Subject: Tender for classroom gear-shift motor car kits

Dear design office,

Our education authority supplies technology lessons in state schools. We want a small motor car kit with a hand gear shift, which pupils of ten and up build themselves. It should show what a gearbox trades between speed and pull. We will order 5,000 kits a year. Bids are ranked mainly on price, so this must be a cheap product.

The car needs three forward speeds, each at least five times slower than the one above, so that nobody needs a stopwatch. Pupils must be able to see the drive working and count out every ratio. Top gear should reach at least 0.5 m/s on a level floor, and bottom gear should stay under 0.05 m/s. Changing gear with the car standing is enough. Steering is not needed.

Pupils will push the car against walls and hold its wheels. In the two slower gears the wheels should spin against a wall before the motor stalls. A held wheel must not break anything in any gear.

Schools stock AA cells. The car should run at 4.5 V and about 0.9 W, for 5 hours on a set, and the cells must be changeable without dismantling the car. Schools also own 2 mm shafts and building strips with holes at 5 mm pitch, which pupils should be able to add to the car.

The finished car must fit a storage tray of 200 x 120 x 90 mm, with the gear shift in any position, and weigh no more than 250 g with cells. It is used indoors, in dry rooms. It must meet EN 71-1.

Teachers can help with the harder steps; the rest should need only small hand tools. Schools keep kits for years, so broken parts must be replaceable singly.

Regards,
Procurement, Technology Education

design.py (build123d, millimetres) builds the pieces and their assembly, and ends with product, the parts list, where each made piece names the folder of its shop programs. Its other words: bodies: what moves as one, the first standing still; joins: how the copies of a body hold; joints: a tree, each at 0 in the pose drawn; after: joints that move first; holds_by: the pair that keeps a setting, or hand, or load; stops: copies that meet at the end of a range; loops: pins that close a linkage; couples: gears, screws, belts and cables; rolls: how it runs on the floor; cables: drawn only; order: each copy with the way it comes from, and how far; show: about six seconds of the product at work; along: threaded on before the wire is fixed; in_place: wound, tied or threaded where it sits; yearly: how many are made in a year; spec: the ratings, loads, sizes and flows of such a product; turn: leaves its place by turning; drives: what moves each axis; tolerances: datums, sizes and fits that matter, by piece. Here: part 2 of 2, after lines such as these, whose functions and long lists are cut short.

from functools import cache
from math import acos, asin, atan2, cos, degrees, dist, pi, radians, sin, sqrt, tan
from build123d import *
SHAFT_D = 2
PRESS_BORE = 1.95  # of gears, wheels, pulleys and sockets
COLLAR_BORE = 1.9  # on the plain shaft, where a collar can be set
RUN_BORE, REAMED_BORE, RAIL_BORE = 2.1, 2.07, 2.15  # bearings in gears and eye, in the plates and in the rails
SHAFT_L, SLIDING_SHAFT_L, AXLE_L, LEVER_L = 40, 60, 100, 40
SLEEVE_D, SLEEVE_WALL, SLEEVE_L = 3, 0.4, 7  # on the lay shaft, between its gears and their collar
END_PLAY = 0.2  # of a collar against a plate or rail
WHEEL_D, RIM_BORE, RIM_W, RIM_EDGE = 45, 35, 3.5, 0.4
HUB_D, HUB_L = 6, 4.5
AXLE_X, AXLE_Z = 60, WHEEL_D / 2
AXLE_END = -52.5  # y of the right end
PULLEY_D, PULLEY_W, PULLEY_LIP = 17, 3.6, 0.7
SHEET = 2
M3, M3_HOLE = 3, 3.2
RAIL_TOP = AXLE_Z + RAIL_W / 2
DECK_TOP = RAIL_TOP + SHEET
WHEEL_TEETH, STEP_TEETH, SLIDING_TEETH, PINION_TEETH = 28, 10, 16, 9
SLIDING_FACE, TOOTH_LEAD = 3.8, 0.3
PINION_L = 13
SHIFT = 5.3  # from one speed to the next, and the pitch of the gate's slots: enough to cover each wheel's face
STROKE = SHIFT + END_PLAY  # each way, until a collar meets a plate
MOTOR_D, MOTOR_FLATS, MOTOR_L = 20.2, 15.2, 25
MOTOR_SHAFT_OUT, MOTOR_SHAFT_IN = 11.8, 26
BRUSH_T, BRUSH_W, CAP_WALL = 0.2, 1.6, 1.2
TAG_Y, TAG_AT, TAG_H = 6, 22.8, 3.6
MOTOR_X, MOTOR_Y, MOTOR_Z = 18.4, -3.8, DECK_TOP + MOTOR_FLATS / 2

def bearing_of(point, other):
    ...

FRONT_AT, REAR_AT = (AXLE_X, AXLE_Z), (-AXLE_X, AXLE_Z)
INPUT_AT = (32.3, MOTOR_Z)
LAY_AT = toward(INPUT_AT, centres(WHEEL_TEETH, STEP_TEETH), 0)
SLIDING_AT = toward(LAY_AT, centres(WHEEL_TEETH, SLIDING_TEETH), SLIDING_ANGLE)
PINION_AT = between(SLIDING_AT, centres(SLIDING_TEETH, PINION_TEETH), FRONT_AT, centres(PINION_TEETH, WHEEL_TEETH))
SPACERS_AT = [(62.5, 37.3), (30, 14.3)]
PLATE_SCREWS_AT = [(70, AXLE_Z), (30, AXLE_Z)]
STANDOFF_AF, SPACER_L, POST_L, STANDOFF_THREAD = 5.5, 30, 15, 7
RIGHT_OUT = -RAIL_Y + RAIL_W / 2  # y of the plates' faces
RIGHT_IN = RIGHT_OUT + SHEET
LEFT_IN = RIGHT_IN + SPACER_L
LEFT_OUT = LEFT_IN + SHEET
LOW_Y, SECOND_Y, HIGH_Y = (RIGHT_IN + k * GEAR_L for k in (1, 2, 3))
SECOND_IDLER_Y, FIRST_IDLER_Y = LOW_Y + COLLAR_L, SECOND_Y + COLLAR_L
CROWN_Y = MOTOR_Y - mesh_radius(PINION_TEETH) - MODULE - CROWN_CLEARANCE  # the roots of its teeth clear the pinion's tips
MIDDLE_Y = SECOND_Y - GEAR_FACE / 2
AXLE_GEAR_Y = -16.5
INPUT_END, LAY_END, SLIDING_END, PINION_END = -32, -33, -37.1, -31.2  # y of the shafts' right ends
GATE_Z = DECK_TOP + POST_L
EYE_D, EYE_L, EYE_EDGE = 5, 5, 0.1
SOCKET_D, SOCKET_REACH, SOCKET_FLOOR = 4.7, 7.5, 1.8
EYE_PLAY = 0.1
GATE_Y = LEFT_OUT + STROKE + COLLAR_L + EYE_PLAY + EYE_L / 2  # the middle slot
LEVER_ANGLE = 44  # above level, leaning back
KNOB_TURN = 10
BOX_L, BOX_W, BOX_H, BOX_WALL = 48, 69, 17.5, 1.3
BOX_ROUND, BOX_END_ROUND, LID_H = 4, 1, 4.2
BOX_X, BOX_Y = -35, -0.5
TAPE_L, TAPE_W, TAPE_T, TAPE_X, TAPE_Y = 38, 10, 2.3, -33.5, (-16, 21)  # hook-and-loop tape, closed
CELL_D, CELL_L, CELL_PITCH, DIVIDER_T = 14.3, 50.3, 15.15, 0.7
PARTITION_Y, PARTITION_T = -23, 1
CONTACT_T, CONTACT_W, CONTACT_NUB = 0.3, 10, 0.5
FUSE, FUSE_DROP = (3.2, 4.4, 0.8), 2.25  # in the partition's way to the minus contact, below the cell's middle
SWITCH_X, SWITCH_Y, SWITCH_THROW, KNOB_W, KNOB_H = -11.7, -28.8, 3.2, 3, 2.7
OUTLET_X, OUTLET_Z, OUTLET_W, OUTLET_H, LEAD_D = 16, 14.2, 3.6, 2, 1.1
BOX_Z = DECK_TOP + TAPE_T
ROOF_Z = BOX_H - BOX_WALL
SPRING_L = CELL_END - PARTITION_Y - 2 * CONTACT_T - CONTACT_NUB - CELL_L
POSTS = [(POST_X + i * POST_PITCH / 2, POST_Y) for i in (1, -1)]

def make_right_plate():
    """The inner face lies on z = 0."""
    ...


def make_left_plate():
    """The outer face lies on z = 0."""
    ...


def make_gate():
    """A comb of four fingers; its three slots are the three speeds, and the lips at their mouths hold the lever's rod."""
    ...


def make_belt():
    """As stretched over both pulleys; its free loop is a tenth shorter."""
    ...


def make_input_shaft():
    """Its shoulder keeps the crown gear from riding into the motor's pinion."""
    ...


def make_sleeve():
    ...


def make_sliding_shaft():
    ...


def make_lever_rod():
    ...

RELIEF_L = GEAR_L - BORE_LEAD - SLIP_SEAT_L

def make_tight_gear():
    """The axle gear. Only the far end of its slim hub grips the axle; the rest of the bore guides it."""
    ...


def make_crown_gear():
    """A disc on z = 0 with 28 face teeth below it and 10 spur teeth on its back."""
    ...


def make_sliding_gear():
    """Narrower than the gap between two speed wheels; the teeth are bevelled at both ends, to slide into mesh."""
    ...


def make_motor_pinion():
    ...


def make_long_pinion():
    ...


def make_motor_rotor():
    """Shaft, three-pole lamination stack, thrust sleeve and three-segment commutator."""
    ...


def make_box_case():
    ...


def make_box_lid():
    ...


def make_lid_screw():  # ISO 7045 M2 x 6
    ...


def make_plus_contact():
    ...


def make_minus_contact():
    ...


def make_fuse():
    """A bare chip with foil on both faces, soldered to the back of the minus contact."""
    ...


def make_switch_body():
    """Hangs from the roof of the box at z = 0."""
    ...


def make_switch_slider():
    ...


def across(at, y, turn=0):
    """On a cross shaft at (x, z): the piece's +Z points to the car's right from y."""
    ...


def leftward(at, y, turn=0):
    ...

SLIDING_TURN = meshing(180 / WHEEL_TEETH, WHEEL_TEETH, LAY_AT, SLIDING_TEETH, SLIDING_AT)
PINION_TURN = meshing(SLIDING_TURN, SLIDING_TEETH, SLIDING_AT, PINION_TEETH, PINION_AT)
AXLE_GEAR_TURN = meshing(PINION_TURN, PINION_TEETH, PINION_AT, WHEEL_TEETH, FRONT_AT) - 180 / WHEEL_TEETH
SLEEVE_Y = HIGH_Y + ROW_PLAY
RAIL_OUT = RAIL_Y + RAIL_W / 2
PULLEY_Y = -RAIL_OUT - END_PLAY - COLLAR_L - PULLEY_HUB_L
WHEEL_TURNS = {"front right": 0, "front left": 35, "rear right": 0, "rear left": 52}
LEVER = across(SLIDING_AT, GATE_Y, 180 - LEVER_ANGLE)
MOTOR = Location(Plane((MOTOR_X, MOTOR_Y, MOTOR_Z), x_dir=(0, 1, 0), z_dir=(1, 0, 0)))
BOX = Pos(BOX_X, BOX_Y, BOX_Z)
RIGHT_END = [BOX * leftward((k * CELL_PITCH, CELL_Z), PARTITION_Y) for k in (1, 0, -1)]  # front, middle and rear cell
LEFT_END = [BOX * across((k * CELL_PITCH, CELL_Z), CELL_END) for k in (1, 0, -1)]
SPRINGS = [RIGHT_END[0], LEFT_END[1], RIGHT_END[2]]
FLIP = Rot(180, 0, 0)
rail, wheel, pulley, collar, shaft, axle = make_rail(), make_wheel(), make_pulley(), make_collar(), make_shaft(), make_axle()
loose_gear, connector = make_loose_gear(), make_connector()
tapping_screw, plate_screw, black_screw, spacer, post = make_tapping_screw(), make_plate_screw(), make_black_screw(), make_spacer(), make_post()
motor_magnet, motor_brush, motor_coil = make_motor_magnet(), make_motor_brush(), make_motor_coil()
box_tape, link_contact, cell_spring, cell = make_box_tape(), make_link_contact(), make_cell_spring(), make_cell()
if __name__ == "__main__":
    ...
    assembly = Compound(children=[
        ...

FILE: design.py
        MOTOR * make_motor_rotor(),  # Motor rotor-1
        *[MOTOR * Rot(0, 0, turn) * motor_coil for turn in (0, 120, 240)],  # Motor coil
        MOTOR * Pos(0, 0, MOTOR_SHAFT_OUT) * Rot(0, 180, 0) * make_motor_pinion(),  # Motor pinion-1
        across((0, 0), RIGHT_IN) * make_right_plate(),  # Right plate-1
        across((0, 0), LEFT_OUT) * make_left_plate(),  # Left plate-1
        *[leftward(at, RIGHT_IN) * plate_screw for at in PLATE_SCREWS_AT],  # Plate screw
        *[across(at, LEFT_IN) * spacer for at in SPACERS_AT],  # Spacer
        *[across(at, RIGHT_OUT) * black_screw for at in SPACERS_AT],  # Black screw
        *[leftward(at, LEFT_OUT) * black_screw for at in SPACERS_AT],  # Black screw
        leftward(INPUT_AT, INPUT_END) * make_input_shaft(),  # Input shaft-1
        across(INPUT_AT, CROWN_Y) * make_crown_gear(),  # Crown gear-1
        *[across(INPUT_AT, y) * loose_gear for y in (FIRST_IDLER_Y, SECOND_IDLER_Y)],  # Loose gear
        leftward(INPUT_AT, RIGHT_IN) * collar,  # Collar-1
        leftward(LAY_AT, LAY_END) * shaft,  # Shaft-1
        *[across(LAY_AT, y) * loose_gear for y in (SECOND_Y, LOW_Y, HIGH_Y)],  # Loose gear
        leftward(LAY_AT, SLEEVE_Y) * make_sleeve(),  # Sleeve-1
        across(LAY_AT, RIGHT_OUT) * collar,  # Collar-2
        leftward(LAY_AT, SLEEVE_Y + SLEEVE_L) * collar,  # Collar-3
        leftward(SLIDING_AT, SLIDING_END) * make_sliding_shaft(),  # Sliding shaft-1
        across(SLIDING_AT, MIDDLE_Y + SLIDING_FACE / 2, SLIDING_TURN) * make_sliding_gear(),  # Sliding gear-1
        across(SLIDING_AT, RIGHT_OUT - STROKE) * collar,  # Collar-4
        across(SLIDING_AT, GATE_Y - EYE_L / 2 - EYE_PLAY) * collar,  # Collar-5
        leftward(SLIDING_AT, GATE_Y + EYE_L / 2 + EYE_PLAY) * collar,  # Collar-6
        LEVER * connector,  # Connector-1
        LEVER * Pos(SOCKET_FLOOR, 0, 0) * Rot(0, 90, 0) * make_lever_rod(),  # Lever rod-1
        LEVER * Pos(LEVER_L + 2 * SOCKET_FLOOR, 0, 0) * Rot(90 - KNOB_TURN, 0, 180) * connector,  # Connector-2
        across(PINION_AT, PINION_END + SHAFT_L) * shaft,  # Shaft-2
        leftward(PINION_AT, MIDDLE_Y - PINION_L / 2, PINION_TURN) * make_long_pinion(),  # Long pinion-1
        across(PINION_AT, RIGHT_OUT - END_PLAY) * collar,  # Collar-7
        leftward(PINION_AT, LEFT_OUT + END_PLAY) * collar,  # Collar-8
        *[leftward(at, AXLE_END) * axle for at in (FRONT_AT, REAR_AT)],  # Axle
        across(FRONT_AT, AXLE_GEAR_Y, AXLE_GEAR_TURN) * make_tight_gear(),  # Tight gear-1
        *[across(at, -RAIL_OUT - END_PLAY) * collar for at in (FRONT_AT, REAR_AT)],  # Collar
        *[leftward(at, RAIL_OUT + END_PLAY) * collar for at in (FRONT_AT, REAR_AT)],  # Collar
        *[across(at, PULLEY_Y) * pulley for at in (FRONT_AT, REAR_AT)],  # Pulley
        across((0, AXLE_Z), PULLEY_Y - PULLEY_W / 2) * make_belt(),  # Belt-1
        across(FRONT_AT, AXLE_END + HUB_L, WHEEL_TURNS["front right"]) * wheel,  # Wheel-1
        leftward(FRONT_AT, AXLE_END + AXLE_L - HUB_L, WHEEL_TURNS["front left"]) * wheel,  # Wheel-2
        across(REAR_AT, AXLE_END + HUB_L, WHEEL_TURNS["rear right"]) * wheel,  # Wheel-3
        leftward(REAR_AT, AXLE_END + AXLE_L - HUB_L, WHEEL_TURNS["rear left"]) * wheel,  # Wheel-4
        *[Pos(x, y, DECK_TOP) * post for x, y in POSTS],  # Post
        *[Pos(x, y, RAIL_TOP) * FLIP * black_screw for x, y in POSTS],  # Black screw
        Pos(0, 0, GATE_Z) * make_gate(),  # Gate-1
        *[Pos(x, y, GATE_Z + SHEET) * black_screw for x, y in POSTS],  # Black screw
        *[Pos(TAPE_X, y, DECK_TOP) * box_tape for y in TAPE_Y],  # Box tape
        BOX * make_box_case(),  # Battery box case-1
        BOX * make_box_lid(),  # Battery box lid-1
        BOX * Pos(0, SWITCH_Y, LID_H - BOX_WALL) * FLIP * make_lid_screw(),  # Lid screw-1
        LEFT_END[0] * make_plus_contact(),  # Plus contact-1
        *[end * link_contact for end in (RIGHT_END[1], LEFT_END[2])],  # Link contact
        RIGHT_END[2] * make_minus_contact(),  # Minus contact-1
        RIGHT_END[2] * Pos(0, FUSE_DROP, 0) * make_fuse(),  # Fuse-1
        *[end * Pos(0, 0, CONTACT_T) * cell_spring for end in SPRINGS],  # Cell spring
        BOX * Pos(SWITCH_X, SWITCH_Y, ROOF_Z) * make_switch_body(),  # Switch body-1
        BOX * Pos(SWITCH_X + SWITCH_THROW / 2, SWITCH_Y, ROOF_Z) * make_switch_slider(),  # Switch slider-1
        *[end * Pos(0, 0, CONTACT_T + SPRING_L) * cell for end in SPRINGS],  # Cell
    ])


# ======== The product

def made(folder, material, finish):
    return {"folder": folder, "material": material, "finish": finish}


def part_of(unit, material, finish, grams, **more):
    return {"bought": unit, "material": material, "finish": finish, "grams": grams, **more}


def tapped_ends(length):
    return [{"male": False, "d": M3, "pitch": 0.5, "from": [0, 0, a], "to": [0, 0, b]} for a, b in ((0, STANDOFF_THREAD), (length, length - STANDOFF_THREAD))]


def grip(d, *at):
    return {"features": [{"at": list(at), "d": d, "size": [-0.05, 0.02]}]}


def runs(*at):
    return {"features": [{"at": list(at), "d": RUN_BORE, "size": [-0.035, 0.035]}]}


def copies(name, *numbers):
    return [f"{name}-{n}" for n in numbers]


def hinge(name, at, y):
    return {"name": name, "type": "hinge", "on": "frame", "moves": name, "at": [at[0], y, at[1]], "axis": [0, 1, 0]}


def mesh(follows, drive, teeth, drive_teeth, *between):
    return {"follows": follows, "drive": drive, "ratio": -drive_teeth / teeth, "between": list(between)}


def put(*names, way=None, travel=20):
    return {"put": list(names), **({"from": list(way), "travel": travel} if way else {})}


def in_box(*points):
    return [(BOX_X + x, BOX_Y + y, BOX_Z + z) for x, y, z in points]


def lead(finish, *points):
    """A lead through these points, each with the direction from the one before to the one after."""
    ways = [Vector(points[min(k + 1, len(points) - 1)]) - Vector(points[max(k - 1, 0)]) for k in range(len(points))]
    return {"d": LEAD_D, "finish": finish, "through": [["frame", list(p), list(w.normalized())] for p, w in zip(points, ways)]}


YELLOW, ORANGE, WHITE, BLACK = "#f7d70a plastic", "#ff8a14 plastic", "#f4f1e8 plastic", "#1e1e20 plastic"
MOTOR_UNIT = "brushed DC motor, size 130, 4.5 V 0.4 A, 6800 rpm"
BOX_UNIT = "battery box 3 x AA 4.5 V with lid, slide switch, 1.1 A resettable fuse and leads"
ABOVE, BELOW, LEFT, RIGHT, AHEAD, BEHIND = (0, 0, 1), (0, 0, -1), (0, 1, 0), (0, -1, 0), (1, 0, 0), (-1, 0, 0)
ROTOR = ["Motor rotor-1", *copies("Motor coil", 1, 2, 3)]
STATOR = ["Motor can-1", "Motor end cap-1", "Motor bush-1", *copies("Motor magnet", 1, 2), *copies("Motor brush", 1, 2)]
CASE = ["Battery box case-1", "Plus contact-1", "Minus contact-1", "Fuse-1", *copies("Link contact", 1, 2), *copies("Cell spring", 1, 2, 3), "Switch body-1", "Switch slider-1"]
LEVER_WAY = (-cos(radians(LEVER_ANGLE)), 0, sin(radians(LEVER_ANGLE)))
STALL_TORQUE = 0.035  # N m at the axle, in second gear
SLIP_TORQUE = 0.1  # N m: the most that the axle gear's seat passes on, new and at its tightest
LEVER_LIFT = 25  # clears the gate's fingers
LEVER_FOLD = 180 - LEVER_ANGLE - bearing_of(SLIDING_AT, FRONT_AT) - degrees(asin(SHAFT_D / dist(SLIDING_AT, FRONT_AT)))  # folded forward, the rod lies on the front axle
TAGS = [(MOTOR_X - TAG_AT, MOTOR_Y + side * (TAG_Y + BRUSH_T), MOTOR_Z + MOTOR_FLATS / 2 + TAG_H - 1) for side in (1, -1)]
RED_LEAD = [*in_box((19.3, 32.9, 12.9), (21.2, 29.8, 14.7), (21.3, 26.1, 15), (21, 0, 14.6), (21, -21, 14.5), (19.5, -27.6, 14.8), (16.8, -33.9, 14.2)),
            (-18.1, -38.2, 46.5), (-17, -40.8, 49.2), (-9.5, -44, 60.5), (0.5, -48.5, 65.5), (11, -53, 62), (20.5, -53.5, 52), (18.5, -46.5, 42),
            (8.5, -38, 32.5), (-3.5, -29, 33), (-9.8, -18, 37.5), (-9.8, -8, 44.3), (-7.5, -1.7, 47.6), TAGS[0]]
BLACK_LEAD = [*in_box((SWITCH_X, SWITCH_Y + 0.8, 9.5), (-7.5, -25.6, 9.5), (0, -25.3, 11), (11.7, -25.5, 12.7), (15.1, -28.5, 13.3), (15.1, -34.4, 14.4)),
              (-18.5, -37.9, 47.7), (-14.9, -39.3, 50.1), (-8.5, -39.5, 59.5), (1.5, -41.5, 67.5), (14, -47.5, 63), (25.5, -55, 52.5), (24.5, -53, 42),
              (17, -48.5, 34), (5, -43, 32), (-2, -35.5, 37), (-4.5, -25, 45), (-4.5, -16, 48.3), TAGS[1]]
SWITCH_LINK = in_box((SWITCH_X - SWITCH_THROW, SWITCH_Y + 0.8, 9.5), (-CELL_PITCH, -25.5, 8.2), (-CELL_PITCH, PARTITION_Y - FUSE[2], 7.7))


def shift_to(slot):
    return [{"move": {"lever.turn": LEVER_LIFT}, "seconds": 0.25}, {"move": {"lever.slide": slot * SHIFT}, "seconds": 0.3}, {"move": {"lever.turn": 0}, "seconds": 0.25}]


product = {
    "name": "Three-speed gear-shift motor car kit",
    "yearly": 5000,
    "pieces": {
        "Deck": made("deck", "acrylic", YELLOW),
        "Right plate": made("right_plate", "ABS", YELLOW),
        "Left plate": made("left_plate", "ABS", YELLOW),
        "Gate": made("gate", "PA6", YELLOW),
        "Rail": made("rail", "ABS", BLACK),
        "Motor bracket": made("motor_bracket", "ABS", BLACK),
        "Wheel": made("wheel", "PP", BLACK),
        "Pulley": made("pulley", "PA6", "#f2600f plastic"),
        "Collar": made("collar", "PA6", ORANGE),
        "Connector": made("connector", "PA6", ORANGE),
        "Motor pinion": made("motor_pinion", "PA6", ORANGE),
        "Long pinion": made("long_pinion", "PA6", ORANGE),
        "Crown gear": made("crown_gear", "acetal (POM)", WHITE),
        "Loose gear": made("loose_gear", "acetal (POM)", WHITE),
        "Tight gear": made("tight_gear", "acetal (POM)", WHITE),
        "Sliding gear": made("sliding_gear", "acetal (POM)", WHITE),
        "Input shaft": made("input_shaft", "steel C45", "nickel"),
        "Sleeve": made("sleeve", "stainless steel 304", "stainless steel"),
        "Shaft": made("shaft", "steel C45", "nickel"),
        "Sliding shaft": made("sliding_shaft", "steel C45", "nickel"),
        "Axle": made("axle", "steel C45", "nickel"),
        "Lever rod": made("lever_rod", "steel C45", "nickel"),
        "Tapping screw": {"bought": "TAPPING 2.3x8", "finish": "nickel"},
        "Plate screw": {"bought": "TAPPING 2.6x8", "finish": "nickel"},
        "Black screw": {"bought": "ISO7045 M3x8", "finish": "blackened steel"},
        "Spacer": part_of("nylon hex standoff M3 x 30, tapped both ends", "PA6", WHITE, 0.8, threads=tapped_ends(SPACER_L)),
        "Post": part_of("nylon hex standoff M3 x 15, tapped both ends", "PA6", WHITE, 0.4, threads=tapped_ends(POST_L)),
        "Box tape": part_of("self-adhesive hook-and-loop tape 10 mm, 2.3 mm closed", "nylon fabric", "black fabric", 0.3),
        "Belt": part_of("round rubber drive belt 1.2 x 260", "rubber", "black rubber", 0.4),
        "Motor can": part_of(MOTOR_UNIT, "steel DC01", "zinc steel", 6.5),
        "Motor end cap": part_of(MOTOR_UNIT, "PA6", YELLOW, 0.9),
        "Motor bush": part_of(MOTOR_UNIT, "sintered bronze", "bronze", 0.2),
        "Motor magnet": part_of(MOTOR_UNIT, "ferrite", "dark grey", 1.9),
        "Motor brush": part_of(MOTOR_UNIT, "phosphor bronze", "copper", 0.05),
        "Motor rotor": part_of(MOTOR_UNIT, "steel", "steel", 4.3),
        "Motor coil": part_of(MOTOR_UNIT, "copper", "copper", 0.6),
        "Battery box case": part_of(BOX_UNIT, "PC", "clear", 12.5),
        "Battery box lid": part_of(BOX_UNIT, "PC", "clear", 6),
        "Lid screw": part_of(BOX_UNIT, "steel", "nickel", 0.2),
        "Plus contact": part_of(BOX_UNIT, "steel", "nickel", 0.3),
        "Minus contact": part_of(BOX_UNIT, "steel", "nickel", 0.2),
        "Fuse": part_of(BOX_UNIT, "copper", "copper", 0.05),  # the foil on a polymer chip
        "Link contact": part_of(BOX_UNIT, "steel", "nickel", 0.5),
        "Cell spring": part_of(BOX_UNIT, "spring steel", "nickel", 0.15),
        "Switch body": part_of(BOX_UNIT, "steel", "nickel", 0.9),
        "Switch slider": part_of(BOX_UNIT, "PA6", BLACK, 0.1),
        "Cell": {"bought": "CELL AA", "finish": "#e0c24a paint", "grams": 23},
    },
    "bodies": {
        "frame": ["Deck-1"],
        "motor": [*ROTOR, "Motor pinion-1"],
        "crown gear": ["Crown gear-1"],
        "high-speed gear": ["Loose gear-5"],
        "first idler": ["Loose gear-1"],
        "second-speed gear": ["Loose gear-3"],
        "second idler": ["Loose gear-2"],
        "low-speed gear": ["Loose gear-4"],
        "sliding shaft": ["Sliding shaft-1", "Sliding gear-1", *copies("Collar", 4, 5, 6)],
        "lever": [*copies("Connector", 1, 2), "Lever rod-1"],
        "pinion shaft": ["Shaft-2", "Long pinion-1", *copies("Collar", 7, 8)],
        "front axle": ["Axle-1", "Tight gear-1", "Pulley-1", *copies("Collar", 9, 11), *copies("Wheel", 1, 2)],
        "rear axle": ["Axle-2", "Pulley-2", *copies("Collar", 10, 12), *copies("Wheel", 3, 4)],
        "switch": ["Switch slider-1"],
    },
    # The motor is clamped between its bracket and the deck. The sliding gear and the lever's sockets sit on knurls; all other seats are plain.
    "joins": [
        *[[piece, on, "press"] for on, pieces in {
            "Motor rotor-1": ["Motor pinion-1"],
            "Right plate-1": ["Input shaft-1", "Shaft-1"],
            "Input shaft-1": ["Collar-1"],
            "Shaft-1": copies("Collar", 2, 3),
            "Lever rod-1": copies("Connector", 1, 2),
            "Shaft-2": ["Long pinion-1", *copies("Collar", 7, 8)],
            "Sliding shaft-1": ["Sliding gear-1", *copies("Collar", 4, 5, 6)],
            "Axle-1": ["Tight gear-1", "Pulley-1", *copies("Collar", 9, 11), *copies("Wheel", 1, 2)],
            "Axle-2": ["Pulley-2", *copies("Collar", 10, 12), *copies("Wheel", 3, 4)],
        }.items() for piece in pieces],
        # The glue is the tapes' own. The box's tapes part by hand, so that it turns over on its leads for a change of cells
        *[[tape, face, "glue"] for tape in copies("Box tape", 1, 2) for face in ("Deck-1", "Battery box lid-1")],
    ],
    "joints": [
        hinge("front axle", FRONT_AT, 0),
        hinge("rear axle", REAR_AT, 0),
        hinge("pinion shaft", PINION_AT, MIDDLE_Y),
        hinge("crown gear", INPUT_AT, CROWN_Y),
        hinge("high-speed gear", LAY_AT, HIGH_Y),
        hinge("first idler", INPUT_AT, FIRST_IDLER_Y),
        hinge("second idler", INPUT_AT, SECOND_IDLER_Y),
        hinge("second-speed gear", LAY_AT, SECOND_Y),
        hinge("low-speed gear", LAY_AT, LOW_Y),
        {"name": "motor", "type": "hinge", "on": "frame", "moves": "motor", "at": [MOTOR_X, MOTOR_Y, MOTOR_Z], "axis": [1, 0, 0]},
        {**hinge("sliding shaft", SLIDING_AT, MIDDLE_Y), "type": "turn-slide", "range": {"slide": [-STROKE, STROKE]}, "after": {"lever.turn": LEVER_LIFT}},
        {**hinge("lever", SLIDING_AT, GATE_Y), "type": "turn-slide", "range": {"slide": [-STROKE, STROKE], "turn": [0, LEVER_FOLD]}, "after": {"lever.turn": LEVER_LIFT},
         "holds_by": ["Gate-1", "Lever rod-1"]},  # the fingers keep the speed, and their lips keep the rod between them
        {"name": "switch", "type": "slide", "on": "frame", "moves": "switch", "at": [BOX_X + SWITCH_X, BOX_Y + SWITCH_Y, BOX_Z + BOX_H], "axis": [-1, 0, 0], "range": [0, SWITCH_THROW]},
    ],
    "stops": [
        {"joint": "lever.turn", "at": 0, "between": ["Lever rod-1", "Gate-1"]},
        {"joint": "lever.turn", "at": LEVER_FOLD, "between": ["Lever rod-1", "Axle-1"]},
        {"joint": "sliding shaft.slide", "at": STROKE, "between": ["Collar-4", "Right plate-1"]},
        {"joint": "sliding shaft.slide", "at": -STROKE, "between": ["Collar-5", "Left plate-1"]},
    ],
    # The lever's eye runs on the sliding shaft between two collars, and so takes it along.
    "loops": [{"between": ["lever", "sliding shaft"], "at": [SLIDING_AT[0], GATE_Y, SLIDING_AT[1]], "axis": [0, 1, 0]}],
    # The train as it stands, in second gear. In high gear Loose gear-5 drives the sliding gear, and in low gear Loose gear-4
    # With all bearing play taken up, the contact ratio is 1.2 in the rows, and 1.06 at the long pinion's thin end.
    "couples": [
        {"follows": "rear axle", "drive": "front axle", "between": ["Pulley-2", "Pulley-1"], "belt": "Belt-1"},
        mesh("pinion shaft", "front axle", PINION_TEETH, WHEEL_TEETH, "Long pinion-1", "Tight gear-1"),
        mesh("sliding shaft.turn", "pinion shaft", SLIDING_TEETH, PINION_TEETH, "Sliding gear-1", "Long pinion-1"),
        mesh("second-speed gear", "sliding shaft.turn", WHEEL_TEETH, SLIDING_TEETH, "Loose gear-3", "Sliding gear-1"),
        mesh("first idler", "second-speed gear", STEP_TEETH, WHEEL_TEETH, "Loose gear-1", "Loose gear-3"),
        mesh("high-speed gear", "first idler", STEP_TEETH, WHEEL_TEETH, "Loose gear-5", "Loose gear-1"),
        mesh("crown gear", "high-speed gear", STEP_TEETH, WHEEL_TEETH, "Crown gear-1", "Loose gear-5"),
        mesh("motor", "crown gear", PINION_TEETH, WHEEL_TEETH, "Motor pinion-1", "Crown gear-1"),
        mesh("second idler", "second-speed gear", WHEEL_TEETH, STEP_TEETH, "Loose gear-2", "Loose gear-3"),
        mesh("low-speed gear", "second idler", WHEEL_TEETH, STEP_TEETH, "Loose gear-4", "Loose gear-2"),
    ],
    "rolls": {"along": [1, 0, 0], "wheels": [["front axle", "Wheel-1"], ["front axle", "Wheel-2"], ["rear axle", "Wheel-3"], ["rear axle", "Wheel-4"]], "driven_by": "front axle"},
    # The motor gives 0.75 mN m at 3400 rpm and 1.5 mN m at stall. The axle then turns at 390, 50 and 6.4 rpm in high, second and low gear.
    # It stalls at 0.006 N m in high gear and 0.035 in second. Low gear would reach 0.2, but the axle gear slips first, at about 0.075.
    # The rating is that of the train as it stands, in second gear; the load under spec is that of low gear.
    "drives": [{"joint": "front axle", "by": ["Motor can-1", "Motor rotor-1"], "rated": STALL_TORQUE / 2, "peak": STALL_TORQUE, "speed": 300}],
    # One rail: 4.5 V from three LR6 cells in series, 0.2 A running and 0.4 A at stall; no board, sensor or brake.
    # The fuse carries 1.1 A and trips at 2.2 A: it guards against shorts, not against a stall.
    # Plus contact, red lead, motor, black lead, slide switch (the only stop; off as drawn), link, fuse, minus contact.
    "cables": [
        lead("red plastic", *RED_LEAD),
        lead("black plastic", *BLACK_LEAD),
        lead("black plastic", *SWITCH_LINK),
    ],
    # With a front wheel held fast in low gear, the axle gear turns on its plain seat at 0.05 to 0.1 N m; the speed wheels' teeth bear 0.14.
    # Once the acetal has relaxed, the seat still holds 0.04 N m, twice what spins the wheels on the floor.
    "spec": {"size": [2 * AXLE_X + WHEEL_D, AXLE_L, 65], "grams": 200, "volts": 4.5, "watts": 0.9, "run_hours": 5, "use": "toy",
             "loads": [{"joint": "front axle", "newton_metres": SLIP_TORQUE}]},
    # The bores that grip a shaft or run on it are held to a band of 0.07 by their core pins.
    "tolerances": {
        **{piece: grip(PRESS_BORE, 0, 0, 1) for piece in ("Sliding gear", "Motor pinion", "Long pinion", "Pulley", "Wheel")},
        **{piece: runs(0, 0, 1) for piece in ("Crown gear", "Loose gear")},
        "Tight gear": grip(PRESS_BORE, 0, 0, RELIEF_L + 1),
        "Connector": grip(PRESS_BORE, SOCKET_REACH - 1, 0, 0),
        "Collar": grip(COLLAR_BORE, 0, 0, 1),
    },
    "order": [
        {"group": "drive unit", "steps": [
            put("Deck-1"),
            {"group": "motor", "steps": [put(*STATOR, *ROTOR), put("Motor pinion-1", way=AHEAD)]},
            put("@motor", way=ABOVE),
            put("Motor bracket-1", way=ABOVE, travel=25),
            put(*copies("Tapping screw", 5, 6, 7, 8), way=BELOW),
            put(*copies("Post", 1, 2), way=ABOVE),
            put(*copies("Black screw", 5, 6), way=BELOW),
            put("Gate-1", way=ABOVE),
            put(*copies("Black screw", 7, 8), way=ABOVE),
        ]},
        {"group": "gearbox side", "steps": [
            put("Right plate-1"),
            put(*copies("Spacer", 1, 2), way=LEFT),
            put(*copies("Black screw", 1, 2), way=RIGHT),
        ]},
        # The two rows of gears interleave: each is threaded on its shaft, and they are brought together sideways.
        {"group": "gear rows", "steps": [
            {"group": "input row", "steps": [
                put("Input shaft-1"),
                *[put(piece, way=RIGHT, travel=30) for piece in ("Crown gear-1", *copies("Loose gear", 1, 2), "Collar-1")],
            ]},
            {"group": "lay row", "steps": [
                put("Shaft-1"),
                put("Collar-3", way=LEFT),
                *[put(piece, way=RIGHT, travel=35) for piece in ("Sleeve-1", *copies("Loose gear", 5, 3, 4))],
            ]},
            put("@input row"),
            put("@lay row", way=AHEAD),
        ]},
        # These three gears are pressed on at the bench, to a depth stop for the shaft's right end.
        {"group": "sliding shaft", "steps": [put("Sliding shaft-1"), put("Sliding gear-1", way=RIGHT, travel=30)]},
        {"group": "pinion shaft", "steps": [put("Shaft-2"), put("Long pinion-1", way=RIGHT, travel=30)]},
        {"group": "front axle", "steps": [put("Axle-1"), put("Tight gear-1", way=RIGHT, travel=40)]},
        {"group": "lever", "steps": [
            put("Lever rod-1"),
            put("Connector-1", way=[-v for v in LEVER_WAY]),
            put("Connector-2", way=LEVER_WAY),
        ]},
        {"group": "battery box", "steps": [
            put(*CASE),
            put(*copies("Cell", 1, 2, 3), way=BELOW),
            put("Battery box lid-1", way=BELOW),
            put("Lid screw-1", way=BELOW),
        ]},
        put("Rail-1"),
        put("@gearbox side", way=LEFT),
        put(*copies("Plate screw", 1, 2), way=LEFT, travel=45),
        put("@gear rows", way=LEFT),
        put("Collar-2", way=RIGHT),
        put("@front axle", way=LEFT, travel=40),
        put("@sliding shaft", way=LEFT, travel=60),
        put("@pinion shaft", way=LEFT, travel=45),
        put("Left plate-1", way=LEFT, travel=50),  # the shafts' ends stand at different heights, and are led in one after another
        put(*copies("Black screw", 3, 4), way=LEFT),
        put(*copies("Collar", 4, 7), way=RIGHT),
        put(*copies("Collar", 5, 8), way=LEFT),
        put("@lever", way=LEFT),
        put("Collar-6", way=LEFT),
        put("Rail-2", way=LEFT, travel=25),
        put("Axle-2", way=RIGHT, travel=100),
        put("@drive unit", way=BEHIND, travel=100),
        put(*copies("Tapping screw", 1, 2, 3, 4), way=ABOVE),
        put(*copies("Collar", 9, 10), way=RIGHT),
        put(*copies("Collar", 11, 12), way=LEFT),
        put(*copies("Pulley", 1, 2), way=RIGHT),
        {"put": ["Belt-1"], "in_place": "opened"},  # an endless band, stretched over the pulleys' lips
        put(*copies("Wheel", 1, 3), way=RIGHT),
        put(*copies("Wheel", 2, 4), way=LEFT),
        put(*copies("Box tape", 1, 2), way=ABOVE),
        put("@battery box", way=ABOVE, travel=30),  # its leads are then soldered to the motor's tags
    ],
    "show": [
        *shift_to(1), *shift_to(-1), *shift_to(0),
        {"move": {"switch": SWITCH_THROW}, "seconds": 0.3},
        {"move": {"front axle": 900}, "seconds": 3.6, "steady": True},
        {"move": {"switch": 0}, "seconds": 0.3},
    ],
}
